**Kick-off: 7x50 Porro prism binoculars**

Our retail customers want a low-priced pair of Porro prism binoculars for walkers, boat owners and birdwatchers. We plan 50,000 a year, at a works cost of no more than 45 euros.

**Optics**
- 7x magnification and 50 mm aperture, each within 5%.
- Field of at least 100 m at 1,000 m.
- Sharp from 7 m to infinity, also for users with 3 dioptres of short sight without their spectacles.
- Correction of at least 2.5 dioptres either way between the two eyes.
- The two images must merge without strain.

**Handling**
- Eye spacing from 58 to 70 mm. The setting must stay put, yet move with 0.5 to 1.5 N m.
- One finger refocuses both sides together: at most 1.5 turns for the full range, and at most 6 N.
- At most 205 mm long at any setting, to suit the carrying case, and at most 950 g.

**Abuse and surroundings**
- Users will force the fold against its ends with 6 N m, and the focus control with 0.6 N m.
- A strap snatch puts 200 N on one attachment.
- It is used outdoors with cold, damp hands, and gets knocked. Dust must stay off the prisms. It need not be waterproof.

**Must fit**
- Neck strap of 10 mm webbing.
- Tripod adapter with a 1/4-20 UNC screw, with at least 6 mm of thread.

**Our works**
We make small mechanical goods in metal and plastic; finished glass is bought in. Our taps stop at M30. There is one optical alignment bench, so each instrument can have only a few minutes on it.

---

Levels are in mm from the face of the front covers, positive toward the eyes.

## What the brief fixes

- Focus travel: an object at 7 m moves the image 175² / (7,000 - 175) = 4.5 mm with a 175 mm objective. Three dioptres of short sight need 3 x 25² / 1,000 = 1.9 mm the other way.
- Fold abuse: 6 N m on stops about 11.6 mm from the hinge axis is 520 N.
- Focus abuse: 0.6 N m on a quick 10 mm thread gives about 350 N along it, at a friction of 0.15.
- Strap: 200 N on one lug, taken at the middle of its bar.

## Design decisions

**1. Focal lengths of 175 and 25 mm.** 175 / 25 = 7. The instrument is 186 mm long with focus and dioptre fully out. A 200 mm objective would add 25 mm and reach 211, over the limit. A 150 mm one would work at f/3, which asks for a costlier lens than a cemented doublet. The eyepiece is a three-element Kellner, chosen for cost. Its 19.5 mm field stop gives 19.5 / 175 x 1,000 = 111 m.

**2. Small prisms, and a little lost light.** Each prism shifts the beam 23 mm, and the crossed pair offsets the eyepiece by 32.5 mm. The four prisms weigh 152 g. Scaled up to a 30 mm shift they would weigh 152 x (30/23)³ = 337 g, and mass is already tight. I accept that these clip one side of the beam. The rear prism widens from 20 to 28 mm where the objective's cone enters.

**3. Die-cast aluminium housings, plastic round them.** ABS housings would be lighter and cheaper. But a prism that shifts 0.01 mm moves the image 0.02 / 25 rad, or 2.8 arcmin at the eye. Over the 23 mm shift and 30 degrees of warming, ABS grows 0.055 mm and aluminium 0.016. The hinge stops also carry 520 N. So the housings and bridge arms are A380. Barrels, covers and eyepiece rings are ABS, which serves both cost and mass.

**4. Prisms aimed by one screw each.** Shimming would take too long on one bench. Each prism sits in a milled seat with 0.06 play, under a spring-steel strap 53 x 5 x 0.8. Bowed 0.6 over its 48 mm span, the strap presses with about 110EI x 0.6 / 48³ = 25 N. An M2.5 grub screw tips the prism against the seat's far wall. A screw only pushes, so each seat lies 0.25 off the light path and the axis is true with the prism already tipped. That gives 0.5 / 25 rad = 69 arcmin of correction each way. The rib behind the rear prism is cut back 0.3 above the seat, or the prism could not tip.

**5. Two short hinge pins, not one axle.** The wheel sits between the hinge arms, under the finger, and its nut must reach a spindle on the hinge axis. A through axle would stand between them. Putting the wheel behind the rear arm instead would push the bridge from 66 to 88, into the eyepiece rings, which start at 85. So each pin is piloted in a left eye and drawn against a shoulder by an M14x0.75 nut. The right eyes turn on the pins.

**6. Hinge friction from a disc spring.** A 400 N spring squeezes the right front eye between two greased brass washers: 400 x 0.12 x 9.25 mm x 2 faces = 0.9 N m. The rear lap runs 0.5 clear, so the two castings need not match in span. The front pin carries the tripod thread; its load goes into the left eye and leaves the friction alone.

**7. One wheel, a three-start thread and a sliding bridge.** Separately focused eyepieces are cheaper but need two hands. A single-start 2 mm thread would take 4.2 turns for the 8.4 mm stroke; three starts give a 6 mm lead and 1.4 turns. The thread's lead angle is nearly 12 degrees, so it does not lock by itself; grease and a wave washer must hold the setting. The stops act on the spindle: its collar meets the rear pin, and a washer on its tip meets the nut.

**8. Guide tubes alone centre the bridge.** If the spindle located the arms too, they would bind. The arms float 0.2 on the spindle, while a 140 N disc spring presses them on its collar and removes lost motion. The guide tubes have 0.08 play, over 16.5 mm at infinity and 11 at near focus.

**9. Dioptre on the right cell.** It screws 2 mm each way in its arm, with a greased O-ring for drag. The left cell has the same thread, is set once to match and is then lacquered.

**10. Strap lug on the rear cover.** The bar is 3 x 7 with a 10.5 span. With 200 N at its middle, 525 N mm on about 23 mm³ is 23 MPa, against roughly 40 for ABS. Screws and cement hold the cover.

## Making it at 50,000 a year

- **Housings, bridge arms:** pressure die casting with draft, then black paint, then machined seats, bores and eyes. The M28 sockets are tapped; the M39 barrel sockets exceed our taps and are chased on a lathe.
- **Barrels, covers, wheel, eyepiece rings, spacers, cap:** injection-moulded ABS with thin walls and draft. Barrel threads are cut afterwards. The wheel is moulded over the focus nut, and the cap over its brass stud.
- **Armour, sleeves, tyre, eyecups:** compression-moulded EPDM, thin enough to strip off the core.
- **Pins, focus nut, spindle, cells, lock rings, objective rings, rear cap, dioptre hub:** turned 6061, anodised.
- **Guide tubes:** turned 7075-T6, anodised.
- **Prism clamps:** flat stampings, with no bends.
- **Bought:** lenses, prisms, screws, nuts, washers, springs, O-ring and cap stud.

## Order of assembly

1. Seat the prisms, hook in and screw down the clamps, and fit the collimation screws.
2. Put the armour on dry. Fit the covers, then the guide tubes.
3. Pull the sleeve on each barrel, fit the objective and its ring, and screw the barrel in.
4. Lay a hinge washer on the left front eye and nest the housings. Put in the hinge nuts, then the wheel, then the rear pin.
5. Wind in the spindle and fit its stop screw. Fit the second washer, the disc spring and the front pin.
6. Fill the cells from the front, screw them into the arms, and slide the arms on, right one first, with a washer in front of each. Add the spring and rear cap.
7. Collimate with the armour peeled back, then glue it. Match the left cell and glue on its ring. Glue the hub into the dioptre ring, lock it at zero, and fit the eyecups and front cap.

## Check against the brief

- Magnification: met, 175 / 25 = 7 against 6.65 to 7.35.
- Aperture: 50 mm at the objective. With the clipping I estimate 95% of the light passes, as through 48.7 mm against 47.5; to be tested.
- Field: met, 111 m against 100.
- Focus range: at the nominal focal length, 5.5 mm outward reaches 5.7 m and 2.9 mm inward covers 4.6 dioptres. The objectives' 0.5% tolerance can shift infinity by 0.9 mm. With 2.5 mm inward that would leave 2.6 dioptres, short of the 3 needed; 2.9 leaves (2.9 - 0.9) / 0.625 = 3.2. So it is not yet shown: the 2.9 - 0.9 - 1.9 = 0.1 mm to spare inward, and 5.5 - 0.9 - 4.5 = 0.1 outward, must also cover errors in the barrel's length and the lens seats, and 30 degrees on its 47 mm of ABS alone takes 0.11. The stops must move apart; 1.5 turns allow 1.5 x 6 - 8.4 = 0.6 mm more.
- Difference between eyes: met, 2 / 0.625 = 3.2 dioptres each way against 2.5.
- Merged images: 69 arcmin of adjustment each way; result to be tested on the bench. No screw takes out the guide tubes' play, which at near focus can tilt an eyepiece by 0.08 / 11 rad = 25 arcmin; test there too, and close the fit if the images part. The bench time has yet to be measured.
- Eye spacing: met, 55.6 to 76 mm against 58 to 70.
- Hinge torque: 0.9 N m calculated, and about 0.2 more where the right bridge arm turns under its spring; to be tested, since it follows the grease.
- Wheel: turns met, 8.4 / 6 = 1.4 against 1.5. Force estimated at 2 N; to be tested, with the hold against the face.
- Length: met, 186 mm at most against 205.
- Mass: 941 g calculated against 950; to be weighed. The metal housings and bridge leave little room. With the pins and focus nut in brass, at about 56 g, it would be 979 g; in anodised 6061 they weigh 56 x 2.7 / 8.5 = 18 g. Aluminium runs on aluminium at the hinge and on the spindle, so wear and seizing need testing, and with 9 g to spare for paint, glue and grease the finished instrument must be weighed.
- Fold and focus abuse: to be tested. If someone holds an eyepiece fast while forcing the wheel, I estimate that a guide tube of 6061 would yield from about 0.56 N m, short of the 0.6 expected. So the tubes are 7075-T6, yielding at about 500 MPa against 276: 0.56 x 500 / 276 = 1.0 N m. It costs more, and the arms round them must be shown to hold as well.
- Strap: the bar holds a pull toward the eyes by calculation; an outward pull, across its 3 mm, puts the 525 N mm on about 9.5 mm³, or 55 MPa, over the 40 of ABS. The bar must grow to 4 mm, for about 30 MPa. Its weld line and the cover's joint are to be tested.
- Dust: lipped covers and greased tubes; to be tested.
- Knocks: not shown. A clamp's 25 N holds the 47 g rear prism up to 25 / 0.047 = 530 m/s²; drop tests must show whether it stays aimed.
- Cold and damp: wet grip, stiff grease in wheel and hinge, and rust on the steel nuts and screws need tests.
- Webbing and tripod: met, a 10.5 mm slot for 10 and 11.1 mm of thread against 6.
- Works cost: not costed, so the 45 euros stay open until a costing is made, before release. ABS parts, the Kellner eyepiece and no waterproof seals serve it.

Two more trade-offs: cemented rear covers shut the rear prisms in, which hinders repair. The inward focus stop presses the wave washer flat, which costs it some of its force; the hold on the focus must be tested after that.

## Little to spare in mass and focus

The mass has 9 g in hand and the focus 0.1 mm at either end, so the focus stops must move apart. Both must be measured on finished instruments, and the aluminium pins and nut tested for wear, before release. Any excess mass must come off the housings' walls.

design.py (build123d, millimetres) builds the pieces and their assembly, and ends with product, the parts list, where each made piece names the folder of its shop programs. Its other words: bodies: what moves as one, the first standing still; joins: how the copies of a body hold; joints: a tree, each at 0 in the pose drawn; holds_by: the pair that keeps a setting, or hand, or load; lifted: off the floor for this move; flexible: thin and springy; stops: copies that meet at the end of a range; loops: pins that close a linkage; couples: gears, screws, belts and cables; order: each copy with the way it comes from, and how far; show: about six seconds of the product at work; yearly: how many are made in a year; spec: the ratings, loads, sizes and flows of such a product. Part 1 of 2:

FILE: design.py
"""7x50 centre-focus Porro prism binoculars.

Pieces are drawn as the user holds them: X to the right, Y up, Z along the hinge toward the eyes,
with Z = 0 on the face of the front covers. side is 1 for the right half and -1 for the left.
"""
from functools import cache
from math import acos, asin, cos, degrees, radians, tan

from build123d import *


RIGHT, LEFT = 1, -1
UP = (Align.CENTER, Align.CENTER, Align.MIN)
DOWN = (Align.CENTER, Align.CENTER, Align.MAX)
FIT, PILOT_FIT = 0.04, 0.02  # come off a shaft that runs, greased, in a finished bore (H7/f7), and off one that is located in it (H7/g6)
FINE = 0.75  # pitch of the lens and hinge threads

# Light path: objective axis, the point where the prisms overlap, eyepiece axis
OBJ, EYE = Vector(65, -22.5), Vector(32.5, -21.5)
MID = (OBJ + EYE) / 2 + (OBJ - EYE).rotate(Axis.Z, 90) / 2
ALONG = (MID - EYE).normalized()  # along the front prism
INWARD = ALONG.rotate(Axis.Z, 90)  # along the rear prism, toward the hinge
SHIFT = (MID - EYE).length

# Housing. A row is a level and the radii round OBJ, MID and EYE
FRONT, PARTING, REAR = 2, 15.5, 58
BODY_ROWS = [(FRONT, 21.1, 16.4, 16.4), (PARTING, 21.3, 16.6, 16.6), (REAR, 17, 16, 16)]
SIDES, BODY_SIDES = (90, None, -110), (None, None, -45)  # top, hinge side and underside, of the covers and of the metal
SHELF, SEAT_DEPTH, LEDGE = (29.5, 31.5), 0.7, 0.5
FRONT_ROOM, FRONT_ROOM_SIDES = [(OBJ, 18.2), (MID + INWARD, 13.8), (EYE, 14.2)], (-1, None, -1.5)
REAR_ROOM, REAR_ROOM_SIDES = [(OBJ, 15.3), (MID + ALONG / 2, 13.9), (EYE, 13.2)], (None, -1, -2.6)
CORE_DRAFT, WAIST_X, WAIST_Z, WAIST_ROWS = 2, 46.5, 33, [(-42, 15, 32), (-31.5, 3, 28)]
BARREL_THREAD, BARREL_PITCH, TUBE_THREAD, TUBE_PITCH, SOCKET, RUN_OUT = 39, 1, 28, 1, 10.5, 1.5
BARREL_PILOT, TUBE_PILOT, PILOT_L, LAND = 39.4, 28.2, 2, 1.5  # bored mouths of both sockets, deeper than the lands in them by the thread's run-out
RIB = 10.3  # along the hinge side
FRONT_SCREW = EYE + ALONG * RIB + INWARD * 14
REAR_SCREWS = [EYE + Vector(19.3, 0).rotate(Axis.Z, a) for a in (86.5, -35)]  # the second is next to the strap lug
SCREW_D, SCREW_L, SCREW_DEPTH = 2, 6, 7

# Prisms; pairs of sizes are front and rear. Each screw tips its prism against the far wall of a close seat, which keeps it square.
# The seats lie BIAS off the light path, so the axis is true with both prisms tipped, and each screw corrects both ways
PRISM_W, ENTRY_W, PRISM_H, RIDGE, PRISM_PLAY = 20, 28, (20.5, 24), 16, 0.06  # the rear prism widens to take the objective's cone
BIAS, PRISM_TILTS = (ALONG * 0.25, INWARD * -0.25), (0.31, 0.19)
WINDOWS = [[(MID, PRISM_W / 2), (EYE, PRISM_W / 2)], [(OBJ, ENTRY_W / 2), (MID, PRISM_W / 2)]]
PRISM_ENDS = [[(c + bias, r) for c, r in ends] for ends, bias in zip(WINDOWS, BIAS)]
APEXES, HALF_WIDTHS = [(a + b) / 2 for (a, _), (b, _) in PRISM_ENDS], (PRISM_W / 2, (ENTRY_W + PRISM_W) / 4)
FLANK, HEEL = [ALONG.rotate(Axis.Z, way * degrees(asin((ENTRY_W - PRISM_W) / 2 / SHIFT))) for way in (1, -1)]  # square to the rear prism's sides
TIP_ROOM = 0.3  # above its seat, the rib behind the rear prism is cut back so that the prism can tip
TIP_ENDS = [(c - HEEL * TIP_ROOM, r) for c, r in PRISM_ENDS[1]]
LENGTHWISE, OUTWARD = (ALONG, INWARD), (-1, 1)  # toward MID, and along Z from the shelf
ADJUSTER_D, ADJUSTER_L, ADJUSTER_RISE = 2.5, 5, (11.5, 9.5)  # collimation screws
ADJUSTERS = [(p + way * (half - rise * tan(radians(tilt))) + Vector(0, 0, z + out * rise), way) for p, way, half, rise, tilt, z, out
             in zip((EYE + ALONG * RIB, APEXES[1]), (INWARD, FLANK), HALF_WIDTHS, ADJUSTER_RISE, PRISM_TILTS, SHELF, OUTWARD)]
CLAMP_L, CLAMP_W, CLAMP_T, CLAMP_PRELOAD = 48, 5, 0.8, 0.6  # bowed so far, a clamp presses with about 25 N
CLAMP_LEVELS = [z + out * (h - CLAMP_PRELOAD) for z, out, h in zip(SHELF, OUTWARD, PRISM_H)]
CLAMP_SCREWS = (MID + ALONG * 12.5, MID + INWARD * 11.8)
RECESS_D, RECESS_W = 12, 1.5  # takes the clamp's free end
RECESSES = [screw - way * (CLAMP_L + (CLAMP_W - RECESS_D) / 2 + 0.3) for screw, way in zip(CLAMP_SCREWS, LENGTHWISE)]

# Hinge. Levels are those of the front arm; the rear arm mirrors it about CENTRE
CENTRE, ARM_OUT, ARM_IN = 31, 7, 14.5
EYE_R, LAP_R, CLAW_R = 10.6, 10.9, 12.3
EYE_FACE, LAP, NUT_SEAT = 7.3, 10.1, 14.2  # machined faces of the eyes
WASHER_T, WASHER_D = 0.5, 21  # the rear lap has no washer and runs clear by as much
OPEN, SHUT = 42, 22  # swing until the upper or the lower claws meet
ARM_TOP, ARM_WAIST, ARM_FOOT = (42, 6.5), (10, -10.5), (18.5, -14)
ARM_DRAFT, SLIDE_DRAFT, SPOT_D = 1.5, 1, 20
PIN_D, PILOT_D, PIN_HEAD_D, PIN_HEAD, NOSE_D, NOSE_END = 16, 14, 20, 1.5, 13, 22
SPRING_T, SPRING_FREE, SPRING_FITTED = 0.5, 1.15, 0.7  # under the front pin's head: 400 N, on the flat of its curve
PIN_SEAT, PIN_THREAD = EYE_FACE - WASHER_T - SPRING_FITTED, NUT_SEAT - 0.8
HINGE_NUT_AF, HINGE_NUT_H, SLOT_W, SLOT_DEPTH = 17, 3, 1.5, 0.7
TRIPOD_D, TRIPOD_PITCH, TRIPOD_MOUTH = 6.35, 1.27, 7  # 1/4-20 UNC tripod thread
CAP_D, CAP_H = 22.5, 4
STUD_L, STUD_HEAD_AF, STUD_HEAD, STUD_SUNK = 9, 9, 1.2, 1

# Focus drive
WHEEL_W, FLANGE_D, FLANGE_W, RIM_D, RIM_BORE, HUB_D, SPOKES = 22, 36.5, 1.5, 34, 29, 20.5, 6
TYRE_D, TREAD, TREAD_ROWS, TREAD_RINGS = 38.2, 0.7, 48, 9
THRUST = NOSE_END + WASHER_T
NUT_D, NUT_FRONT, NUT_THREAD = 16, NUT_SEAT + HINGE_NUT_H + 0.4, (30.5, 2 * CENTRE - THRUST)
THRUST_BORE, THRUST_D, WAVES, WAVE_T, WAVE_FREE = 10.6, 12.8, 3, 0.2, 0.8  # washers inside the focus nut
SPINDLE_D, SPINDLE_THREAD_END, RELIEF = 10, 42.5, 2.5
PITCH, STARTS, GROOVE_DEPTH, GROOVE_TIP, GROOVE_ANGLE = 2, 3, 0.8, 0.8, 30  # quick thread of focus and dioptre
LEAD, CREST_PLAY = PITCH * STARTS, 0.1
FOCUS_IN, FOCUS_OUT = 2.9, 5.5  # travel from infinity
SPINDLE_TIP, COLLAR = NUT_THREAD[0] - FOCUS_OUT, 2 * CENTRE - PIN_SEAT + PIN_HEAD + FOCUS_IN
COLLAR_D, FLATS, STOP_SCREW_D, STOP_SCREW_L, STOP_SCREW_DEPTH, STOP_WASHER_D = 16, 8, 4, 8, 10, 10

# Bridge. A disc spring presses both eyes on the spindle's collar; they float sideways, so that the guide tubes alone centre the arms
BRIDGE, BRIDGE_BACK, BRIDGE_TOP = 66, 71.5, 73
RIGHT_EYE, LEFT_EYE, BRIDGE_WASHER_T, FLOAT = (66.2, 69), (69.3, 72.4), 0.3, 0.2  # from and to
BRIDGE_EYE_R, BRIDGE_LAP_R, BRIDGE_CLAW_R, BRIDGE_RING_R = 8.6, 8.9, 10.5, 19
BRIDGE_POCKET = [(6, -10), (20, -27), (36, -5), (9, 5)]
DISC_BORE, DISC_D, DISC_T, DISC_FREE = 8.2, 16, 0.4, 0.9  # DIN 2093 C 16, at 140 N
COLLAR_END, SPINDLE_END, BRIDGE_SCREW_D, BRIDGE_SCREW_L = RIGHT_EYE[0] - BRIDGE_WASHER_T, 72.2, 6, 10
REAR_CAP_D = 20  # head of the bridge screw
SPANNER_D, SPANNER_R = 2, 7  # pin holes in it

# Covers and armour
FRONT_SEAM, REAR_SEAM, COVER_T, COVER_PLAY = 4.5, 55.5, 2, 0.15
FRONT_LOBES, REAR_LOBES = (24.2, 18.2, 18.2), (18.9, 18.6, 18.6)
SHOULDER, CREST, HOOD_R = REAR + COVER_T, 82, 26
CREST_LOBES = [(Vector(44, -22), 14), (Vector(37, 2), 3.5), (EYE, 17)]
LUG_ANGLE, STRAP_W, STRAP_T = -95, 10, 2  # for 10 mm webbing
LUG_H, LUG_OUT, LUG_BAR, LUG_LEG, LUG_WAIST = 7, 5.8, 3, 3.3, SHOULDER - 0.2
SEAM, PAD_LEVELS = 0.5, (6.5, 10, 51.5, 54.5)
PAD_RISE, PAD_SIDES = (-0.25, 1, 1.3), (60, None, -60)  # the pad fades out round the objective
PAD_RAMPS = [(5, -26), (20, -11), (50, 5), (55, 8.7), (75, 8.7), (75, 25), (5, 25)]  # and ends short of the top lobe and the hinge
FINGER_L, FINGER_W, FINGER_FLOOR, FINGER_ANGLE = 27, 14.5, (-0.7, -0.5, 0), 49  # the floor is measured from the skin at each lobe
FINGER_CENTRES = [Vector(75.5, -1, 18.5), Vector(74, -2, 43.5)]
DIMPLE_PITCH, DIMPLE_ROWS, DIMPLE_STEP = 5, 5, 15

# Objective barrel
MOUTH, LIP, CREASE, SKIN = -69.5, 3, -54, 1.2
ROOT_R, CREASE_R, RIM_R, LIP_R = 22, 31.5, 31, 27
APERTURE, OBJECTIVE_D, OBJECTIVE_EDGE, LENS_SEAT = 50, 52, 8, -45
RING_THREAD, RING_L, BAFFLES = 53, 6.5, 40
SPIGOT_END, THROAT = FRONT + 6.5, (36, 33)  # the throat follows the cone of light

# Eyepiece
TUBE_D, TUBE_BORE, TUBE_THROAT, TUBE_START, TUBE_END = 30, 27.4, 24, 53, 79.6
GUIDE_FIT = 0.08  # comes off the guide tube, which slides, anodised and greased, in the bridge arm (H8/e8)
SLEEVE_D, SLEEVE_FRONT, CELL_NUT = 33.5, SHOULDER + FOCUS_IN + 0.2, (90, 95.5)
DIOPTRE_D, DIOPTRE_MOUTH, DIOPTRE_TRAVEL = 28, 28.4, 2
CELL_D, CELL_FRONT, CELL_END, CELL_THREAD, CELL_RELIEF, SEAT_D = 27, 64.4, 101.5, 25, 2, 26.3
CELL_COLLAR, RING_HUB = (85, CELL_NUT[0] - DIOPTRE_TRAVEL), CELL_NUT[1] + DIOPTRE_TRAVEL
CORD, SQUEEZE, GROOVE_W = 1, 0.1, 1.4  # the soft, greased drag ring takes about 3 N at the dioptre ring's rim
GROOVE_D, GROOVE_LEVEL = TUBE_D - 2 * (CORD - SQUEEZE), sum(CELL_COLLAR) / 2
FIELD_STOP, STOP_D, STOP_BORE, STOP_LIP = 60, 23, 19.5, 0.5
FIELD_D, FIELD_CLEAR, FIELD_LENS = 24.1, 22, (68, 70.5)
OCULAR_D, OCULAR_CLEAR, EYE_LENS = 22.1, 19.5, (92, 98)
SPACER_D, GATE_FLAT = FIELD_D - 0.2, 0.45  # the flat keeps the spacer's gate off the cell's bore
RING_D, RING_SKIRT, RING_BEVEL, CUP_SEAT, CUP_SEAT_D = 39, 85, 3, 96.5, 36.6
RING_SCREW_D, RING_SCREW_L, RING_SCREW_LEVEL, RING_SCREW_ANGLES = 2, 5, (RING_HUB + CELL_END) / 2, (90, 210, 330)
NECK_D, NECK_W = SEAT_D - 1, RING_SCREW_D + 0.1  # their groove in the cell
DIOPTRE_HUB_D, DIOPTRE_HUB_BORE, RING_HOLE_D = 33.5, SEAT_D + 0.1, 2.2  # the ring screws run in a metal hub, and pass the ring clear
CUP_D, CUP_END, CUP_WALL = 35, 109, 1.1

TILT, HEIGHT = 3.2, 50.9


def polar(r, angle):
    return Vector(r, 0).rotate(Axis.Z, angle)


def rear(z):
    return 2 * CENTRE - z


def handed(part, side):
    return part if side == RIGHT else part.mirror(Plane.YZ)


def profile(*points):
    """Half section of a round piece, from (radius, z) corners."""
    with BuildSketch(Plane.XZ) as half:
        with BuildLine():
            Polyline(*points, close=True)
        make_face()
    return half.sketch


def steps(*rows):
    """Corners of a stepped shaft or bore, from (diameter, from, to) rows."""
    return [(d / 2, z) for d, *ends in rows for z in ends]


def core(d):
    """Bore of a nut with the quick thread."""
    return d + 2 * CREST_PLAY - 2 * GROOVE_DEPTH


def cut_quick_thread(d, start, end, inside=False):
    """Cuts the stub trapezoidal grooves; on the X axis those of a screw lie at whole pitches, those of a nut between."""
    root, rise = (d / 2 + CREST_PLAY, -1) if inside else (d / 2 - GROOVE_DEPTH, 1)
    tip, mouth = GROOVE_TIP / 2, GROOVE_TIP / 2 + tan(radians(GROOVE_ANGLE / 2))
    with BuildPart() as turn:
        with BuildLine():
            Helix(LEAD, LEAD, root)
        sweep(profile((root, -tip), (root + rise, -mouth), (root + rise, mouth), (root, tip)), is_frenet=True)
    for k in range(int((start - LEAD) // PITCH) - 1, int(end // PITCH) + 2):
        add(Pos(Z=(k + inside / 2) * PITCH) * turn.part, mode=Mode.SUBTRACT)


def lobed(z, lobes, sides=SIDES):
    """(centre, radius) lobes joined by tangent arcs: bulging, hollow (negative) or straight (None)."""
    joins = []
    for (a, ra), (b, rb), r in zip(lobes, lobes[1:] + lobes[:1], sides):
        span = (b - a).length
        cosine = ((r - rb) ** 2 - (r - ra) ** 2 - span**2) / (2 * (r - ra) * span) if r else (ra - rb) / span
        out_a = (b - a).normalized().rotate(Axis.Z, -degrees(acos(cosine)))
        out_b = (b - a + out_a * (r - ra)) / (r - rb) if r else out_a
        joins.append((a + out_a * ra, b + out_b * rb, out_a.rotate(Axis.Z, 90), out_b.rotate(Axis.Z, 90), r))
    with BuildSketch(Plane.XY.offset(z)) as shape:
        with BuildLine():
            for (start, end, leaving, arriving, r), following in zip(joins, joins[1:] + joins[:1]):
                TangentArc(start, end, tangent=leaving) if r else Line(start, end)
                TangentArc(end, following[0], tangent=arriving)
        make_face()
    return shape.sketch


def outline(z, *radii, grow=0, sides=SIDES):
    """Cross-section of a housing at level z."""
    return lobed(z, [(c, r + grow) for c, r in zip((OBJ, MID, EYE), radii)], [s and s + grow for s in sides])


def body(row, grow=0):
    return outline(*row, grow=grow, sides=BODY_SIDES)


def skin(z, grow=(0, 0, 0), sides=SIDES):
    """Cross-section of the armour's outside."""
    share = (z - FRONT_SEAM) / (REAR_SEAM - FRONT_SEAM)
    return outline(z, *[a + (b - a) * share + g for a, b, g in zip(FRONT_LOBES, REAR_LOBES, grow)], sides=sides)


def prism_plan(z, ends, grow=0, sides=(None, None)):
    return lobed(z, [(c, r + grow) for c, r in ends], sides)


@cache
def prism_room(end):
    """The drafted room in front of the prism shelf (0) or behind it (1), with a boss and a rib for the ends of its clamp."""
    mouth, floor = (FRONT, REAR)[end], SHELF[end] + OUTWARD[end] * SEAT_DEPTH
    lobes, sides = (REAR_ROOM, REAR_ROOM_SIDES) if end else (FRONT_ROOM, FRONT_ROOM_SIDES)
    draft, screw, ledge, way = abs(floor - mouth) * tan(radians(CORE_DRAFT)), CLAMP_SCREWS[end], CLAMP_LEVELS[end], LENGTHWISE[end]
    down = lambda p, z: Plane(p + Vector(0, 0, z), z_dir=(0, 0, floor - mouth))
    with BuildPart() as room:
        loft([lobed(mouth, lobes, sides), lobed(floor, [(c, r - draft) for c, r in lobes], [s and s - draft for s in sides])], ruled=True)
        fillet(room.faces().sort_by(Axis.Z)[0 if end else -1].edges(), 0.8)
        with Locations(down(MID + way * 14, ledge)):
            Cone(4, 4.4, abs(floor - ledge) + 1, align=UP, mode=Mode.SUBTRACT)
        with Locations(down(screw, mouth)):
            Cone(CLAMP_W / 2 + 0.4, CLAMP_W / 2 + 0.2, abs(ledge - mouth), align=UP)
        with Locations(down(screw - way * (CLAMP_L + CLAMP_W / 2 + 1), mouth)):
            Cone(2.6, 3.1, abs(floor - mouth) + 1, align=UP, mode=Mode.SUBTRACT)
        if not end:  # rib for the cover screw
            with Locations(down(FRONT_SCREW, mouth)):
                Cone(2.1, 2.7, floor - mouth + 1, align=UP, mode=Mode.SUBTRACT)
    return room.part


def arm_gap(z, reach=40):
    """The drafted gap between the hinge arms, which passes level z on the hinge axis."""
    rise = reach * tan(radians(SLIDE_DRAFT))
    with BuildPart() as gap:
        extrude(profile((-reach, z - rise), (reach, z + rise), (reach, rear(z) - rise), (-reach, rear(z) + rise)), amount=16, both=True)
    return gap.part


def waist_pocket():
    """Cores out the thick place between the lower lobes, under the armour."""
    with BuildPart() as pocket:
        for y, width, length in WAIST_ROWS:
            with BuildSketch(Plane((WAIST_X, y, WAIST_Z), x_dir=(1, 0, 0), z_dir=(0, 1, 0))):
                RectangleRounded(width, length, 1.2)
        loft()
    return pocket.part


@cache
def housing_blank():
    """Shell, shelf and hinge arms of the right hand, before laps and bores."""
    with BuildPart() as blank:
        with BuildSketch(Plane.XY.offset(ARM_IN + 1)):
            with BuildLine():
                Polyline(ARM_FOOT, (30, -8), ARM_TOP, polar(CLAW_R, 90 - OPEN / 2), (0, 0), polar(CLAW_R, SHUT / 2 - 90))
                ThreePointArc(polar(CLAW_R, SHUT / 2 - 90), ARM_WAIST, ARM_FOOT)
            make_face()
            Circle(EYE_R)
        extrude(amount=ARM_OUT - ARM_IN - 1, taper=ARM_DRAFT)
        chamfer(blank.faces().sort_by(Axis.Z)[0].edges(), 0.4)
        mirror(about=Plane.XY.offset(CENTRE))
        add(arm_gap(ARM_IN), mode=Mode.SUBTRACT)
        loft([body(row) for row in BODY_ROWS], ruled=True)
        add([prism_room(0), prism_room(1), waist_pocket()], mode=Mode.SUBTRACT)
        extrude(prism_plan(SHELF[0], WINDOWS[1], -LEDGE, (-2, -2)), amount=3, both=True, mode=Mode.SUBTRACT)  # windows in the shelf
        with Locations(EYE):
            Cylinder(PRISM_W / 2 - LEDGE, REAR, align=UP, mode=Mode.SUBTRACT)
    return blank.part


def small_holes(end):
    """Place and level of the cover screws and the clamp screw at the front end (0) or the rear (1)."""
    return [(p, (FRONT, REAR)[end]) for p in ([FRONT_SCREW], REAR_SCREWS)[end]] + [(CLAMP_SCREWS[end], CLAMP_LEVELS[end])]


def make_housing(side):
    """The right housing has the outer hinge eyes; the left has the inner ones, which hold the pins. Each pair is reamed in line."""
    with BuildPart() as housing:
        add(housing_blank())
        for end, (face, socket, d, pilot) in enumerate([(FRONT, OBJ, BARREL_THREAD, BARREL_PILOT), (REAR, EYE, TUBE_THREAD, TUBE_PILOT)]):
            extrude(prism_plan(SHELF[end], PRISM_ENDS[end], PRISM_PLAY / 2), amount=face - SHELF[end], mode=Mode.SUBTRACT)
            holes = [(socket, face, d, SOCKET), (socket, face, pilot, PILOT_L), (RECESSES[end], CLAMP_LEVELS[end] + OUTWARD[end] * CLAMP_T, RECESS_D, RECESS_W)]
            for at, z, size, depth in holes + [(p, z, SCREW_D, SCREW_DEPTH) for p, z in small_holes(end)]:
                with Locations(Plane(at + Vector(0, 0, z), z_dir=(0, 0, -OUTWARD[end]))):
                    Cylinder(size / 2, depth, align=UP, mode=Mode.SUBTRACT)
        extrude(prism_plan(SHELF[1] + SEAT_DEPTH, TIP_ENDS, PRISM_PLAY / 2), amount=REAR - SHELF[1], mode=Mode.SUBTRACT)
        with Locations(*[Plane(tip, z_dir=way) for tip, way in ADJUSTERS]):
            Cylinder(ADJUSTER_D / 2, 8, align=UP, mode=Mode.SUBTRACT)
        bore, r, inner, outer = (PIN_D, LAP_R, LAP, [EYE_FACE]) if side == RIGHT else (PILOT_D, SPOT_D / 2, NUT_SEAT, [LAP + WASHER_T, rear(LAP + WASHER_T)])
        with Locations((0, 0, CENTRE)):
            Cylinder(bore / 2, REAR, mode=Mode.SUBTRACT)
            Cylinder(r, rear(inner) - inner, mode=Mode.SUBTRACT)
        with Locations(*[Plane((0, 0, z), z_dir=(0, 0, z - CENTRE)) for z in outer]):
            Cylinder(LAP_R, 5, align=UP, mode=Mode.SUBTRACT)
    return handed(housing.part, side)

@cache
def armour():
    """A wrap, open toward the hinge, with a raised pad, two finger grooves and a dimpled thumb rest."""
    with BuildPart() as pad:
        sunk, raised = ((-0.6, -0.3, -0.3), SIDES), (PAD_RISE, PAD_SIDES)
        loft([skin(z, *shape) for z, shape in zip(PAD_LEVELS, (sunk, raised, raised, sunk))], ruled=True)
        with BuildSketch():
            Polygon(*PAD_RAMPS, align=None)
        extrude(amount=REAR, dir=(0, 0, 1), mode=Mode.SUBTRACT)
    with BuildPart() as grooves:
        for centre in FINGER_CENTRES:
            with BuildSketch(Plane(centre + polar(4, FINGER_ANGLE), x_dir=polar(1, FINGER_ANGLE - 90), z_dir=polar(1, FINGER_ANGLE))):
                SlotOverall(FINGER_L + 3, FINGER_W + 3)
            extrude(amount=-11, taper=20)
        loft([skin(z, FINGER_FLOOR, PAD_SIDES) for z in (0, REAR)], ruled=True, mode=Mode.SUBTRACT)
    with BuildPart() as wrap:
        edge = [-SEAM] * 3
        loft([skin(FRONT_SEAM, edge), skin(FRONT_SEAM + SEAM), skin(REAR_SEAM - SEAM), skin(REAR_SEAM, edge)], ruled=True)
        add(pad.part)
        add(grooves.part, mode=Mode.SUBTRACT)
        loft([body(row) for row in BODY_ROWS], ruled=True, mode=Mode.SUBTRACT)
        with BuildSketch(Plane(EYE + Vector(0, 0, (FRONT_SEAM + REAR_SEAM) / 2), x_dir=ALONG, z_dir=INWARD)):
            with Locations((8, 0)):
                Rectangle(41, REAR)
            with Locations((-17.5, 0), (33.5, 0)):
                RectangleRounded(20, REAR_SEAM - FRONT_SEAM + 0.2, 4.5, mode=Mode.SUBTRACT)
        extrude(amount=25, mode=Mode.SUBTRACT)
        top = FRONT_LOBES[2] + PAD_RISE[2]
        panel = profile((top - 0.2, 14), (top + 2, 12.5), (top + 2, 47.5), (top + 0.1, 46))
        revolve(Pos(EYE) * Rot(Z=180) * panel, Axis(EYE, (0, 0, 1)), DIMPLE_ROWS * DIMPLE_STEP + 10, mode=Mode.SUBTRACT)
        with Locations(*[EYE + polar(top + 1.2, 193 + row * DIMPLE_STEP) + Vector(0, 0, 17.5 + (k + row % 2 / 2) * DIMPLE_PITCH) for row in range(DIMPLE_ROWS) for k in range(6 - row % 2)]):
            Sphere(2.3, mode=Mode.SUBTRACT)
    return wrap.part


def make_armour(side):
    return handed(armour(), side)


def make_front_cover(side):
    with BuildPart() as cover:
        loft([outline(0, *FRONT_LOBES, grow=-0.15), outline(FRONT_SEAM, *FRONT_LOBES)], ruled=True)
        fillet(cover.faces().sort_by(Axis.Z)[0].edges(), 0.7)
        extrude(body(BODY_ROWS[0], COVER_PLAY), amount=FRONT_SEAM, mode=Mode.SUBTRACT)
        with Locations(OBJ):
            Hole(ROOT_R - SKIN + COVER_PLAY)
        with Locations(Plane(FRONT_SCREW).reverse()):
            CounterBoreHole(1.2, 2.2, COVER_T / 2)
    return handed(cover.part, side)


def hood(wall):
    """The shoulder that rises round the eyepiece and ends in a pointed ear; with a wall, the room under it."""
    with BuildPart() as shape:
        crest = lobed(CREST - wall, [(c, r - wall) for c, r in CREST_LOBES])
        start, sides = (REAR, BODY_SIDES) if wall else (REAR_SEAM, SIDES)
        loft([outline(start, *REAR_LOBES, grow=-wall, sides=sides), outline(SHOULDER - wall / 3, *REAR_LOBES, grow=-wall - 0.15, sides=sides), crest], ruled=True)
        with Locations(EYE + Vector(0, 0, SHOULDER - 2 * wall)):
            Cone(HOOD_R + wall, HOOD_R + wall + 0.6, 30, align=UP, mode=Mode.SUBTRACT)
    return shape.part


@cache
def rear_cover():
    r, half, bar = REAR_LOBES[0], STRAP_W / 2 + 0.25 + LUG_LEG, REAR_LOBES[0] + LUG_OUT - LUG_BAR
    with BuildPart() as cover:
        add(hood(0))
        with BuildSketch(Plane.XY.offset(REAR_SEAM)):
            with BuildLine(mode=Mode.PRIVATE):
                bead = CenterArc(OBJ, r - 1, LUG_ANGLE, 35 - LUG_ANGLE)
            SlotArc(bead, 3)  # runs into the strap lug
        extrude(amount=4, taper=1.5)
        with BuildSketch(Plane(OBJ + Vector(0, 0, REAR_SEAM), x_dir=polar(1, LUG_ANGLE))) as lug:  # its legs flare into the cover
            Polygon((r - 4.5, -half - 2.5), (r + LUG_OUT, -half), (r + LUG_OUT, half), (r - 4.5, half + 2.5), align=None)
            fillet(lug.vertices(), 2.5)
        extrude(amount=LUG_H, taper=1.5)
        with BuildSketch(Plane(OBJ + polar(bar - STRAP_T / 2, LUG_ANGLE) + Vector(0, 0, LUG_WAIST), x_dir=polar(1, LUG_ANGLE))):
            RectangleRounded(STRAP_T, STRAP_W + 0.5, 0.9)
        extrude(amount=5, both=True, taper=-1.5, mode=Mode.SUBTRACT)
        add(hood(2.3), mode=Mode.SUBTRACT)
        extrude(body(BODY_ROWS[2], COVER_PLAY + 0.2), amount=REAR_SEAM - REAR, mode=Mode.SUBTRACT)
        with Locations(EYE):
            Hole(TUBE_D / 2 + COVER_PLAY)
        with Locations(*REAR_SCREWS):
            Hole(1.2)
    return cover.part


def make_rear_cover(side):
    return handed(rear_cover(), side)


BARREL_OUTSIDE = [(ROOT_R - SKIN, 0), (CREASE_R - SKIN - 0.2, CREASE), (RIM_R - SKIN, MOUTH + LIP)]


def make_barrel():
    """Its shoulder passes the cover and seats on the housing, with a plain pilot before the thread. Its bore is stepped against stray light."""
    step = (APERTURE / 2 - ROOT_R + SKIN + COVER_T) / BAFFLES
    baffles = [(APERTURE / 2 - (k + j) * step, LENS_SEAT + 2 + k) for k in range(BAFFLES) for j in (0.1, 1)]
    ring_seat = LENS_SEAT - OBJECTIVE_EDGE + 1
    with BuildPart() as barrel:
        revolve(profile(*steps((BARREL_THREAD, SPIGOT_END, FRONT + LAND), (BARREL_PILOT - PILOT_FIT, FRONT + LAND, FRONT)), (ROOT_R - SKIN, FRONT), *BARREL_OUTSIDE,
                        *steps((RING_THREAD, MOUTH + LIP, ring_seat), (OBJECTIVE_D + 0.2, ring_seat, LENS_SEAT)),
                        (APERTURE / 2, LENS_SEAT), *baffles, (THROAT[0] / 2, -COVER_T), (THROAT[1] / 2, SPIGOT_END)))
    return barrel.part


def make_barrel_sleeve():
    with BuildPart() as sleeve:
        with BuildSketch(Plane.XZ) as half:
            with BuildLine():
                Polyline((RIM_R, MOUTH), (LIP_R, MOUTH), (LIP_R, MOUTH + LIP), *BARREL_OUTSIDE[::-1], (ROOT_R, 0), (CREASE_R, CREASE))
                SagittaArc((CREASE_R, CREASE), (RIM_R, MOUTH), 0.3)
            make_face()
            fillet(half.vertices().group_by(Axis.Y)[0], 0.7)
        revolve()
    return sleeve.part


def make_objective_ring():
    with BuildPart() as ring:
        revolve(profile(*steps((RING_THREAD, -RING_L, 0), (APERTURE, 0, -RING_L))))
        with Locations((0, 0, -RING_L)):
            Box(RING_THREAD + 2, 2, 1, align=UP, mode=Mode.SUBTRACT)  # spanner notches
    return ring.part


def make_lens(d, clear, edge, front, back):
    """A lens with flat lands, from z = 0; front and back are the heights of its crowns."""
    with BuildPart() as lens:
        with BuildSketch(Plane.XZ):
            with BuildLine():
                Polyline((clear / 2, 0), (d / 2, 0), (d / 2, edge), (clear / 2, edge))
                TangentArc((0, -front), (clear / 2, 0), tangent=(1, 0))
                TangentArc((0, edge + back), (clear / 2, edge), tangent=(1, 0))
                Line((0, -front), (0, edge + back))
            make_face()
        revolve()
    return lens.part


def make_prism(entry, height):
    """Right-angle prism with round ends and bevelled ridge ends, its long face on z = 0; light enters at -X."""
    foot = (SHIFT + entry) / 2 + 0.5
    slopes = lambda top: profile((-top - height, 0), (top + height, 0), (top, height), (-top, height))
    with BuildPart() as prism:
        extrude(prism_plan(0, [(Vector(-SHIFT / 2, 0), entry / 2), (Vector(SHIFT / 2, 0), PRISM_W / 2)]), amount=height)
        for turn, top in (0, foot - height), (90, RIDGE / 2):
            extrude(Rot(Z=turn) * slopes(top), amount=foot, both=True, mode=Mode.INTERSECT)
    return prism.part


def make_prism_clamp():
    """A flat strap, drawn unbent: hooked at its tip and screwed down at its hole, it bows squarely across the prism's ridge."""
    with BuildPart() as clamp:
        with BuildSketch():
            with Locations((CLAMP_L / 2, 0)):
                SlotCenterToCenter(CLAMP_L, CLAMP_W)
            Circle(1.1, mode=Mode.SUBTRACT)
        extrude(amount=CLAMP_T)
    return clamp.part


def make_hinge_pin(front):
    """Journal for a right eye, then a shoulder, pilot and thread that fix it in the left eye, and a nose for the focus nut; z = 0 under the head."""
    shoulder, thread, nose, end = [z - PIN_SEAT for z in (LAP + WASHER_T, PIN_THREAD, NUT_SEAT + HINGE_NUT_H, NOSE_END)]
    bore = steps((THRUST_BORE, end, nose + 0.2), (TRIPOD_D, nose + 0.2, 0), (TRIPOD_MOUTH, 0, -PIN_HEAD)) if front else steps((SPINDLE_D, end, -PIN_HEAD))
    with BuildPart() as pin:
        revolve(profile(*steps((PIN_HEAD_D, -PIN_HEAD, 0), (PIN_D - FIT, 0, shoulder), (PILOT_D - PILOT_FIT, shoulder, thread), (PILOT_D, thread, nose), (NOSE_D - FIT, nose, end)), *bore))
        with Locations((0, 0, -PIN_HEAD)):
            Box(PIN_HEAD_D + 2, SLOT_W, SLOT_DEPTH, align=UP, mode=Mode.SUBTRACT)
    return pin.part


def make_hinge_nut():
    with BuildPart() as nut:
        with BuildSketch():
            RegularPolygon(HINGE_NUT_AF / 2, 6, major_radius=False)
            Circle(PILOT_D / 2, mode=Mode.SUBTRACT)
        extrude(amount=HINGE_NUT_H)
    return nut.part


def make_cap_stud():
    """z = 0 under its thin hexagon head."""
    with BuildPart() as stud:
        Cylinder(TRIPOD_D / 2, STUD_L, align=UP)
        with BuildSketch():
            RegularPolygon(STUD_HEAD_AF / 2, 6, major_radius=False)
        extrude(amount=-STUD_HEAD)
    return stud.part


def make_hinge_cap():
    """Moulded over the head of its stud; z = 0 on its rim."""
    r, inside, stud = CAP_D / 2, COVER_T - CAP_H, Pos(Z=-STUD_SUNK) * make_cap_stud()
    with BuildPart() as cap:
        revolve(profile((0, -CAP_H), (r - 0.15, -CAP_H), (r, 0), (r - 2.2, 0), (r - 2.3, inside), (6.9, inside), (6.8, 0), (0, 0)))
        fillet(cap.faces().sort_by(Axis.Z)[0].edges(), 0.7)
        add(stud, mode=Mode.SUBTRACT)
    return cap.part


def make_bridge_screw():
    """The rear cap. Its shoulder centres the disc spring and seats on the spindle; z = 0 under the head."""
    shoulder = BRIDGE_TOP - SPINDLE_END
    with BuildPart() as screw:
        revolve(profile(*steps((REAR_CAP_D, -CAP_H, 0), (DISC_BORE - 0.2, 0, shoulder), (BRIDGE_SCREW_D - 1.3, shoulder, shoulder + RUN_OUT),
                               (BRIDGE_SCREW_D, shoulder + RUN_OUT, BRIDGE_SCREW_L), (0, BRIDGE_SCREW_L, -CAP_H))))
        chamfer(screw.faces().sort_by(Axis.Z)[0].edges(), 0.25)
        with Locations((0, 0, -CAP_H)), PolarLocations(SPANNER_R, 2):
            Cylinder(SPANNER_D / 2, 2, align=UP, mode=Mode.SUBTRACT)
    return screw.part


def make_wheel():
    """Spoked core about z = 0, with a flange in front of the tyre."""
    half, bore = WHEEL_W / 2, RIM_BORE / 2
    with BuildPart() as wheel:
        revolve(profile((bore + 1.3, -half), (FLANGE_D / 2 - 0.4, -half), (FLANGE_D / 2, 0.4 - half), (FLANGE_D / 2, FLANGE_W - half), (RIM_D / 2 + 0.1, FLANGE_W - half),
                        (RIM_D / 2 - 0.1, half), (bore + 0.2, half), (bore, FLANGE_W - half), (bore + 0.1, 1 - half)))
        revolve(profile((NUT_D / 2, 1 - half), (HUB_D / 2 - 0.05, 1 - half), (HUB_D / 2, FLANGE_W - half), (HUB_D / 2 - 0.2, half), (NUT_D / 2, half)))
        with BuildSketch(Plane.XY.offset(FLANGE_W - half)):
            with PolarLocations((HUB_D + RIM_BORE) / 4, SPOKES, 90):
                Rectangle(6, 2.5)
        extrude(amount=WHEEL_W - 2 * FLANGE_W, taper=1)
    return wheel.part


def make_tyre():
    """Rubber band with rows of small pyramids, about the wheel's middle."""
    front, back, r = FLANGE_W - WHEEL_W / 2, WHEEL_W / 2, TYRE_D / 2
    pitch = (back - front - 2) / TREAD_RINGS
    ridges = [(r - TREAD * (1 - k % 2), front + 1 + k * pitch / 2) for k in range(2 * TREAD_RINGS + 1)]
    with BuildPart() as tyre:
        revolve(profile((RIM_D / 2 + 0.1, front), (r - TREAD, front), *ridges, (r - TREAD, back), (RIM_D / 2 - 0.1, back)))
        with BuildSketch(Plane.XY.offset(front)):
            with PolarLocations(r - TREAD + 0.1, TREAD_ROWS):
                Polygon((0, 0), (TREAD, -1.1), (TREAD, 1.1), align=None)
        extrude(amount=WHEEL_W, mode=Mode.SUBTRACT)
    return tyre.part


def make_focus_nut():
    """Knurled, with the wheel moulded over it; it runs on the noses of the hinge pins, with a washer at the bottom of each journal."""
    (a, b), end = NUT_THREAD, rear(NUT_FRONT)
    with BuildPart() as nut:
        revolve(profile(*steps((NUT_D, NUT_FRONT, end), (NOSE_D, end, b), (core(SPINDLE_D), b, a), (THRUST_BORE, a, THRUST), (NOSE_D, THRUST, NUT_FRONT))))
        cut_quick_thread(SPINDLE_D, a, b, inside=True)
    return nut.part


def make_spindle():
    """Two flats in the left arm keep it from turning."""
    shank = SPINDLE_THREAD_END + RELIEF
    with BuildPart() as spindle:
        with Locations((0, 0, SPINDLE_TIP)):
            Cylinder((SPINDLE_D - FIT) / 2, SPINDLE_THREAD_END - SPINDLE_TIP, align=UP)
        cut_quick_thread(SPINDLE_D, SPINDLE_TIP, SPINDLE_THREAD_END)
        revolve(profile(*steps((SPINDLE_D - 2 * GROOVE_DEPTH - 0.1, SPINDLE_THREAD_END, shank), (SPINDLE_D - FIT, shank, COLLAR), (COLLAR_D, COLLAR, COLLAR_END),
                               (SPINDLE_D, COLLAR_END, SPINDLE_END), (0, SPINDLE_END, SPINDLE_THREAD_END))))
        with Locations((0, 0, RIGHT_EYE[1] + 0.1)), GridLocations(1, FLATS + 2, 1, 2):
            Box(SPINDLE_D, 2, CAP_H, align=UP, mode=Mode.SUBTRACT)
        with Locations((0, 0, SPINDLE_END)):
            Cylinder(BRIDGE_SCREW_D / 2, BRIDGE_SCREW_L + 3, align=DOWN, mode=Mode.SUBTRACT)
        with Locations((0, 0, SPINDLE_TIP)):
            Cylinder(STOP_SCREW_D / 2, STOP_SCREW_DEPTH, align=UP, mode=Mode.SUBTRACT)
    return spindle.part


def bridge_blank(side):
    """Plate and sleeve of the right hand, with the lap of the arm on that side. The right arm swivels on the spindle, under the left one."""
    with BuildPart() as arm:
        with BuildSketch(Plane.XY.offset(BRIDGE)):
            Polygon((0, 0), polar(BRIDGE_CLAW_R, SHUT / 2 - 87), EYE + polar(BRIDGE_RING_R, 212), EYE + polar(BRIDGE_RING_R, 70), polar(BRIDGE_CLAW_R, 87 - OPEN / 2), align=None)
            Circle(BRIDGE_EYE_R)
            with Locations(EYE):
                Circle(BRIDGE_RING_R)
        extrude(amount=BRIDGE_BACK - BRIDGE, taper=2)
        with BuildSketch(Plane.XY.offset(BRIDGE_BACK)):  # cored out from behind
            Polygon(*BRIDGE_POCKET, align=None)
            Circle(BRIDGE_LAP_R + COVER_T, mode=Mode.SUBTRACT)
        extrude(amount=BRIDGE + 2.5 - BRIDGE_BACK, taper=4, mode=Mode.SUBTRACT)
        with Locations(EYE + Vector(0, 0, BRIDGE)):
            Cone(SLEEVE_D / 2 + 0.4, SLEEVE_D / 2 - 0.1, CELL_NUT[1] - BRIDGE, align=UP)
            Cone(SLEEVE_D / 2, SLEEVE_D / 2 + 0.15, BRIDGE - SLEEVE_FRONT, align=DOWN)
        if side == RIGHT:
            with Locations((0, 0, RIGHT_EYE[1])):
                Cone(BRIDGE_LAP_R, BRIDGE_LAP_R + 0.2, 4, align=UP, mode=Mode.SUBTRACT)
            with Locations(EYE + Vector(0, -SLEEVE_D / 2 - 0.2, CELL_NUT[1])):  # index of the dioptre scale
                Cone(0.45, 0.7, 15, align=DOWN, mode=Mode.SUBTRACT)
        else:
            with Locations((0, 0, LEFT_EYE[0])):
                Cone(BRIDGE_LAP_R + 0.2, BRIDGE_LAP_R, 4, align=DOWN, mode=Mode.SUBTRACT)
                Cone(BRIDGE_EYE_R - 0.2, BRIDGE_EYE_R - 0.35, LEFT_EYE[1] - LEFT_EYE[0], align=UP)
    return arm.part


def make_bridge_arm(side):
    """Both take their cell in a quick thread: the right one for the dioptre, the left to match the two telescopes before it is lacquered."""
    (start, end), centre, blank = CELL_NUT, Vector(side * EYE.X, EYE.Y), handed(bridge_blank(side), side)
    with BuildPart() as arm:
        add(blank)
        with Locations(Plane(centre + Vector(0, 0, SLEEVE_FRONT)).reverse()):
            CounterBoreHole(core(DIOPTRE_D) / 2, TUBE_D / 2, start - SLEEVE_FRONT)
        with Locations(Plane(centre + Vector(0, 0, start)), Plane(centre + Vector(0, 0, end)).reverse()):
            Cone(DIOPTRE_MOUTH / 2, DIOPTRE_MOUTH / 2 - 2, 2, align=UP, mode=Mode.SUBTRACT)  # blunts the thread's ends
        with Locations(centre):
            cut_quick_thread(DIOPTRE_D, start, end, inside=True)
        if side == RIGHT:
            Hole((SPINDLE_D + FLOAT) / 2)
            Cylinder(BRIDGE_LAP_R, RIGHT_EYE[0], align=UP, mode=Mode.SUBTRACT)
        else:
            with BuildSketch():
                RectangleRounded(SPINDLE_D + FLOAT, FLATS + FLOAT, 2)
            extrude(amount=BRIDGE_TOP, mode=Mode.SUBTRACT)
    return arm.part


def make_guide_tube():
    """z = 0 on its shoulder, which passes the cover and seats on the housing."""
    start, end = TUBE_START - REAR, TUBE_END - REAR
    with BuildPart() as tube:
        revolve(profile(*steps((TUBE_THREAD, start, -LAND), (TUBE_PILOT - PILOT_FIT, -LAND, 0), (TUBE_D - GUIDE_FIT, 0, end), (TUBE_BORE, end, 1.2), (TUBE_THROAT, 1.2, start))))
        with Locations((0, 0, end)):
            Box(TUBE_D + 2, 2, 1, align=DOWN, mode=Mode.SUBTRACT)  # spanner notches
    return tube.part

def make_cell():
    """The lenses go in from the front, against its lip. Its collar runs in the arm's bore, carries the drag ring and stops the outward travel."""
    (a, b), lens = CELL_COLLAR, EYE_LENS[0] - 1.5
    grooved = lambda d, start, end, root, level, w: [(d, start, level - w / 2), (root, level - w / 2, level + w / 2), (d, level + w / 2, end)]
    with BuildPart() as cell:
        with Locations((0, 0, b + CELL_RELIEF)):
            Cylinder((DIOPTRE_D - FIT) / 2, RING_HUB - b - CELL_RELIEF, align=UP)
        cut_quick_thread(DIOPTRE_D, b + CELL_RELIEF, RING_HUB)
        revolve(profile(*steps((CELL_D, CELL_FRONT, a), *grooved(TUBE_D - FIT, a, b, GROOVE_D, GROOVE_LEVEL, GROOVE_W),
                               *grooved(SEAT_D, b, CELL_END, NECK_D, RING_SCREW_LEVEL, NECK_W), (0, CELL_END, CELL_FRONT))))
        revolve(profile(*steps((CELL_THREAD, CELL_FRONT, FIELD_LENS[0] + 1), (FIELD_D + 0.1, FIELD_LENS[0] + 1, lens), (OCULAR_D + 0.1, lens, EYE_LENS[1]),
                               (OCULAR_CLEAR, EYE_LENS[1], CELL_END), (0, CELL_END, CELL_FRONT))), mode=Mode.SUBTRACT)
    return cell.part


def make_lens_spacer():
    """An opaque cone with a drafted flat for its gate. The bore follows the flat, from just behind the field lens's crown."""
    length = EYE_LENS[0] - FIELD_LENS[1]
    flat = lambda d, z: profile((d / 2 - GATE_FLAT, z), (d, z), (d, length), (d / 2 - GATE_FLAT - 0.4, length))
    with BuildPart() as bore:
        Cone(FIELD_CLEAR / 2, OCULAR_CLEAR / 2, length, align=UP)
        extrude(flat(FIELD_CLEAR, 0.5), amount=SPACER_D, both=True, mode=Mode.SUBTRACT)
    with BuildPart() as spacer:
        Cone(SPACER_D / 2, OCULAR_D / 2 - 0.2, length, align=UP)
        extrude(flat(SPACER_D, 0), amount=SPACER_D, both=True, mode=Mode.SUBTRACT)
        add(bore.part, mode=Mode.SUBTRACT)
    return spacer.part


def make_lock_ring():
    """Clamps the lenses at z = 0. Its knurled nose ends in the field stop, a thin lip in the focal plane with room behind it."""
    stop, thread = FIELD_STOP - FIELD_LENS[0], CELL_FRONT - FIELD_LENS[0]
    with BuildPart() as ring:
        revolve(profile(*steps((CELL_THREAD, 0, thread), (STOP_D, thread, stop), (STOP_BORE, stop, stop + STOP_LIP), (STOP_D - 1.8, stop + STOP_LIP, thread + 1), (FIELD_CLEAR + 0.2, thread + 1, 0))))
    return ring.part


def cut_ring_screw_holes(d):
    with Locations(*[Plane((0, 0, RING_SCREW_LEVEL), z_dir=polar(1, a)) for a in RING_SCREW_ANGLES]):
        Cylinder(d / 2, RING_D / 2, align=UP, mode=Mode.SUBTRACT)


def make_dioptre_hub():
    """Takes the pull of the ring screws; its front face stops the cell's inward travel."""
    with BuildPart() as hub:
        revolve(profile(*steps((DIOPTRE_HUB_D, RING_HUB, CELL_END), (DIOPTRE_HUB_BORE, CELL_END, RING_HUB))))
        cut_ring_screw_holes(RING_SCREW_D)
    return hub.part


def make_eyepiece_ring(dioptre, holes=True):
    """The dioptre ring has grip flutes and a tick for each dioptre; it is zeroed last, and its hub locked by three screws under the eyecup."""
    r, seat, hub, web = RING_D / 2, CUP_SEAT_D / 2, ((DIOPTRE_HUB_D if dioptre else SEAT_D) + FIT) / 2, CELL_END - COVER_T
    inside = [(r - 2.4, RING_HUB)] if dioptre else [(hub + 0.1, RING_HUB), (hub + 2, RING_HUB), (hub + 2.1, web), (r - 2.45, web)]
    with BuildPart() as ring:
        revolve(profile(*inside, (r - 2.2, RING_SKIRT), (r - 0.6, RING_SKIRT), (r, RING_SKIRT + RING_BEVEL),
                        (r - 0.15, CUP_SEAT), (seat, CUP_SEAT), (seat - 0.1, CELL_END), (hub, CELL_END), (hub, CELL_END - 2.8)))
        if dioptre:
            with Locations((0, 0, CUP_SEAT)), PolarLocations(r + 0.1, 36, 5):
                Cone(0.8, 0.95, 7.5, align=DOWN, mode=Mode.SUBTRACT)
            with Locations((0, 0, RING_SKIRT)), PolarLocations(r, 7, 150, 240, endpoint=True):
                Box(1.5, 0.6, RING_BEVEL - 0.5, align=UP, mode=Mode.SUBTRACT)
        if dioptre and holes:
            cut_ring_screw_holes(RING_HOLE_D)
    return ring.part


def make_eyecup():
    """A thin cone that rolls down over its own band, about the waist just behind the ring; z = 0 on the ring's shoulder."""
    seat, band, top, height = CUP_SEAT_D / 2, CELL_END - CUP_SEAT, CUP_D / 2, CUP_END - CUP_SEAT
    with BuildPart() as cup:
        revolve(profile((seat, 0), (seat + CUP_WALL, 0), (seat + CUP_WALL - 0.1, band), (seat + 0.2, band + 1.2), (seat + 0.15, band + 2.2), (top, height), (top - CUP_WALL - 0.2, height),
                        (seat - 0.7, band + 2.2), (seat - 0.65, band + 0.9), (seat - 0.1, band)))
        fillet(cup.faces().sort_by(Axis.Z)[-1].edges(), 0.5)
    return cup.part


def make_washer(bore, d, t):
    with BuildPart() as washer:
        revolve(profile(*steps((d, 0, t), (bore, t, 0))))
    return washer.part


def make_disc_spring(bore, d, t, free):
    """At its free height, about z = 0, with its rim toward +Z."""
    with BuildPart() as spring:
        revolve(profile((bore / 2, -free / 2), (d / 2, free / 2 - t), (d / 2, free / 2), (bore / 2, t - free / 2)))
    return spring.part


def make_wave_washer(bore, outside, t, free):
    """At its free height, about z = 0."""
    heights = {a: (free - t) / 2 * cos(radians(WAVES * a)) - t / 2 for a in range(0, 360, 15)}
    with BuildPart() as washer:
        with BuildLine() as rims:
            for d in bore, outside:
                Spline([polar(d / 2, a) + Vector(0, 0, z) for a, z in heights.items()], periodic=True)
        add(Solid.extrude(Face.make_surface_from_curves(*rims.edges()), (0, 0, t)))
    return washer.part


def make_pan_screw(d, length):
    with BuildPart() as screw:
        Cylinder(d, 0.8 * d, align=UP)
        fillet(screw.edges().sort_by(Axis.Z)[-1], 0.45 * d)
        Cylinder(d / 2, length, align=DOWN)
        with Locations((0, 0, 0.8 * d)):
            for turn in 0, 90:
                Box(1.1 * d, 0.25 * d, 0.5 * d, rotation=(0, 0, turn), align=DOWN, mode=Mode.SUBTRACT)
    return screw.part


def make_grub_screw(d, length):
    with BuildPart() as screw:
        Cylinder(d / 2, length, align=DOWN)
        with BuildSketch():
            RegularPolygon(d / 4, 6, major_radius=False)
        extrude(amount=-0.5 * d, mode=Mode.SUBTRACT)
    return screw.part


def make_o_ring():
    with BuildPart() as ring:
        Torus((TUBE_D - CORD + SQUEEZE) / 2, CORD / 2)
    return ring.part


POSE = Pos(Z=HEIGHT) * Rot(X=-TILT) * Plane((0, 0, 0), x_dir=(-1, 0, 0), z_dir=(0, 1, 0)).location
BOTH = (LEFT, RIGHT)


def at(z=0, point=Vector(), side=RIGHT, way=(0, 0, 1), x=None):
    """The place of a copy at level z over a point of one half, with its own Z along way."""
    flip = lambda v: Vector(side * Vector(v).X, Vector(v).Y, Vector(v).Z)
    return POSE * Plane(flip(point) + Vector(0, 0, z), x_dir=flip(x) if x else None, z_dir=flip(way)).location


def spot(z=0, point=Vector(), side=RIGHT):
    return list(at(z, point, side).position)


def toward(way, side=RIGHT):
    return list(at(0, way, side).position - POSE.position)


def tipped(end, side):
    """The place of the front (0) or rear (1) prism, as its screw has set it."""
    slope, out = tan(radians(PRISM_TILTS[end])), OUTWARD[end]
    return at(SHELF[end] + out * slope * HALF_WIDTHS[end], APEXES[end], side, Vector(0, 0, out) - (INWARD, HEEL)[end] * slope, LENGTHWISE[end])


FORWARD = (0, 0, -1)

if __name__ == "__main__":
    barrel, sleeve, objective_ring, clamp = make_barrel(), make_barrel_sleeve(), make_objective_ring(), make_prism_clamp()
    front_prism, rear_prism = make_prism(PRISM_W, PRISM_H[0]), make_prism(ENTRY_W, PRISM_H[1])
    tube, cell, spacer, lock_ring, eyecup = make_guide_tube(), make_cell(), make_lens_spacer(), make_lock_ring(), make_eyecup()
    objective = make_lens(OBJECTIVE_D, APERTURE - 0.5, OBJECTIVE_EDGE, 2.9, 0.8)
    field_lens = make_lens(FIELD_D, FIELD_CLEAR, FIELD_LENS[1] - FIELD_LENS[0], 0.25, 1.9)
    eye_lens = make_lens(OCULAR_D, OCULAR_CLEAR - 0.2, EYE_LENS[1] - EYE_LENS[0], 2.8, 0.4)
    screw, adjuster, ring_screw = make_pan_screw(SCREW_D, SCREW_L), make_grub_screw(ADJUSTER_D, ADJUSTER_L), make_grub_screw(RING_SCREW_D, RING_SCREW_L)
    hinge_washer, hinge_nut, bridge_washer = make_washer(PIN_D + 0.1, WASHER_D, WASHER_T), make_hinge_nut(), make_washer(SPINDLE_D + 0.1, COLLAR_D, BRIDGE_WASHER_T)
    assembly = Compound(children=[
        POSE * make_housing(LEFT),  # Left housing-1
        POSE * make_housing(RIGHT),  # Right housing-1
        POSE * make_armour(LEFT),  # Left armour-1
        POSE * make_armour(RIGHT),  # Right armour-1
        POSE * make_front_cover(LEFT),  # Left front cover-1
        POSE * make_front_cover(RIGHT),  # Right front cover-1
        POSE * make_rear_cover(LEFT),  # Left rear cover-1
        POSE * make_rear_cover(RIGHT),  # Right rear cover-1
        *[at(COVER_T / 2, FRONT_SCREW, s, FORWARD) * screw for s in BOTH],  # Cover screw
        *[at(SHOULDER, p, s) * screw for p in REAR_SCREWS for s in BOTH],  # Cover screw
        *[tipped(0, s) * front_prism for s in BOTH],  # Front prism
        *[tipped(1, s) * rear_prism for s in BOTH],  # Rear prism
        *[at(z, p, s, (0, 0, out), -way) * clamp for z, p, way, out in zip(CLAMP_LEVELS, CLAMP_SCREWS, LENGTHWISE, OUTWARD) for s in BOTH],  # Prism clamp
        *[at(z + out * CLAMP_T, p, s, (0, 0, out)) * screw for z, p, out in zip(CLAMP_LEVELS, CLAMP_SCREWS, OUTWARD) for s in BOTH],  # Clamp screw
        *[at(0, tip + way * ADJUSTER_L, s, way) * adjuster for tip, way in ADJUSTERS for s in BOTH],  # Collimation screw
        *[at(0, OBJ, s) * barrel for s in BOTH],  # Barrel
        *[at(0, OBJ, s) * sleeve for s in BOTH],  # Barrel sleeve
        *[at(LENS_SEAT - OBJECTIVE_EDGE, OBJ, s) * objective for s in BOTH],  # Objective
        *[at(LENS_SEAT - OBJECTIVE_EDGE, OBJ, s, x=polar(1, 48)) * objective_ring for s in BOTH],  # Objective ring
        *[at(REAR, EYE, s) * tube for s in BOTH],  # Guide tube
        at(PIN_SEAT) * make_hinge_pin(True),  # Front pin-1
        at(rear(PIN_SEAT), way=FORWARD) * make_hinge_pin(False),  # Rear pin-1
        at(PIN_SEAT + SPRING_FITTED / 2) * make_disc_spring(PIN_D + 0.2, WASHER_D, SPRING_T, SPRING_FREE),  # Hinge spring-1
        *[at(z) * hinge_washer for z in (LAP, EYE_FACE - WASHER_T)],  # Hinge washer
        *[at(z) * hinge_nut for z in (NUT_SEAT, rear(NUT_SEAT + HINGE_NUT_H))],  # Hinge nut
        at(PIN_SEAT - PIN_HEAD) * make_hinge_cap(),  # Hinge cap-1
        at(PIN_SEAT - PIN_HEAD - STUD_SUNK) * make_cap_stud(),  # Cap stud-1
        at(NOSE_END) * make_washer(THRUST_BORE, THRUST_D, WASHER_T),  # Thrust washer-1
        at(rear(NOSE_END + WASHER_T / 2)) * make_wave_washer(THRUST_BORE, THRUST_D, WAVE_T, WAVE_FREE),  # Wave washer-1
        at(CENTRE) * make_wheel(),  # Wheel-1
        at(CENTRE) * make_tyre(),  # Tyre-1
        POSE * make_focus_nut(),  # Focus nut-1
        POSE * make_spindle(),  # Spindle-1
        at(SPINDLE_TIP - 1) * make_washer(4.3, STOP_WASHER_D, 1),  # Stop washer-1
        at(SPINDLE_TIP - 1, way=FORWARD) * make_pan_screw(STOP_SCREW_D, STOP_SCREW_L),  # Stop screw-1
        POSE * make_bridge_arm(LEFT),  # Left bridge arm-1
        POSE * make_bridge_arm(RIGHT),  # Right bridge arm-1
        *[at(z) * bridge_washer for z in (COLLAR_END, RIGHT_EYE[1])],  # Bridge washer
        at((LEFT_EYE[1] + BRIDGE_TOP) / 2, way=FORWARD) * make_disc_spring(DISC_BORE, DISC_D, DISC_T, DISC_FREE),  # Bridge spring-1
        at(BRIDGE_TOP, way=FORWARD) * make_bridge_screw(),  # Bridge screw-1
        *[at(0, EYE, s) * cell for s in BOTH],  # Eyepiece cell
        at(GROOVE_LEVEL, EYE) * make_o_ring(),  # Drag ring-1
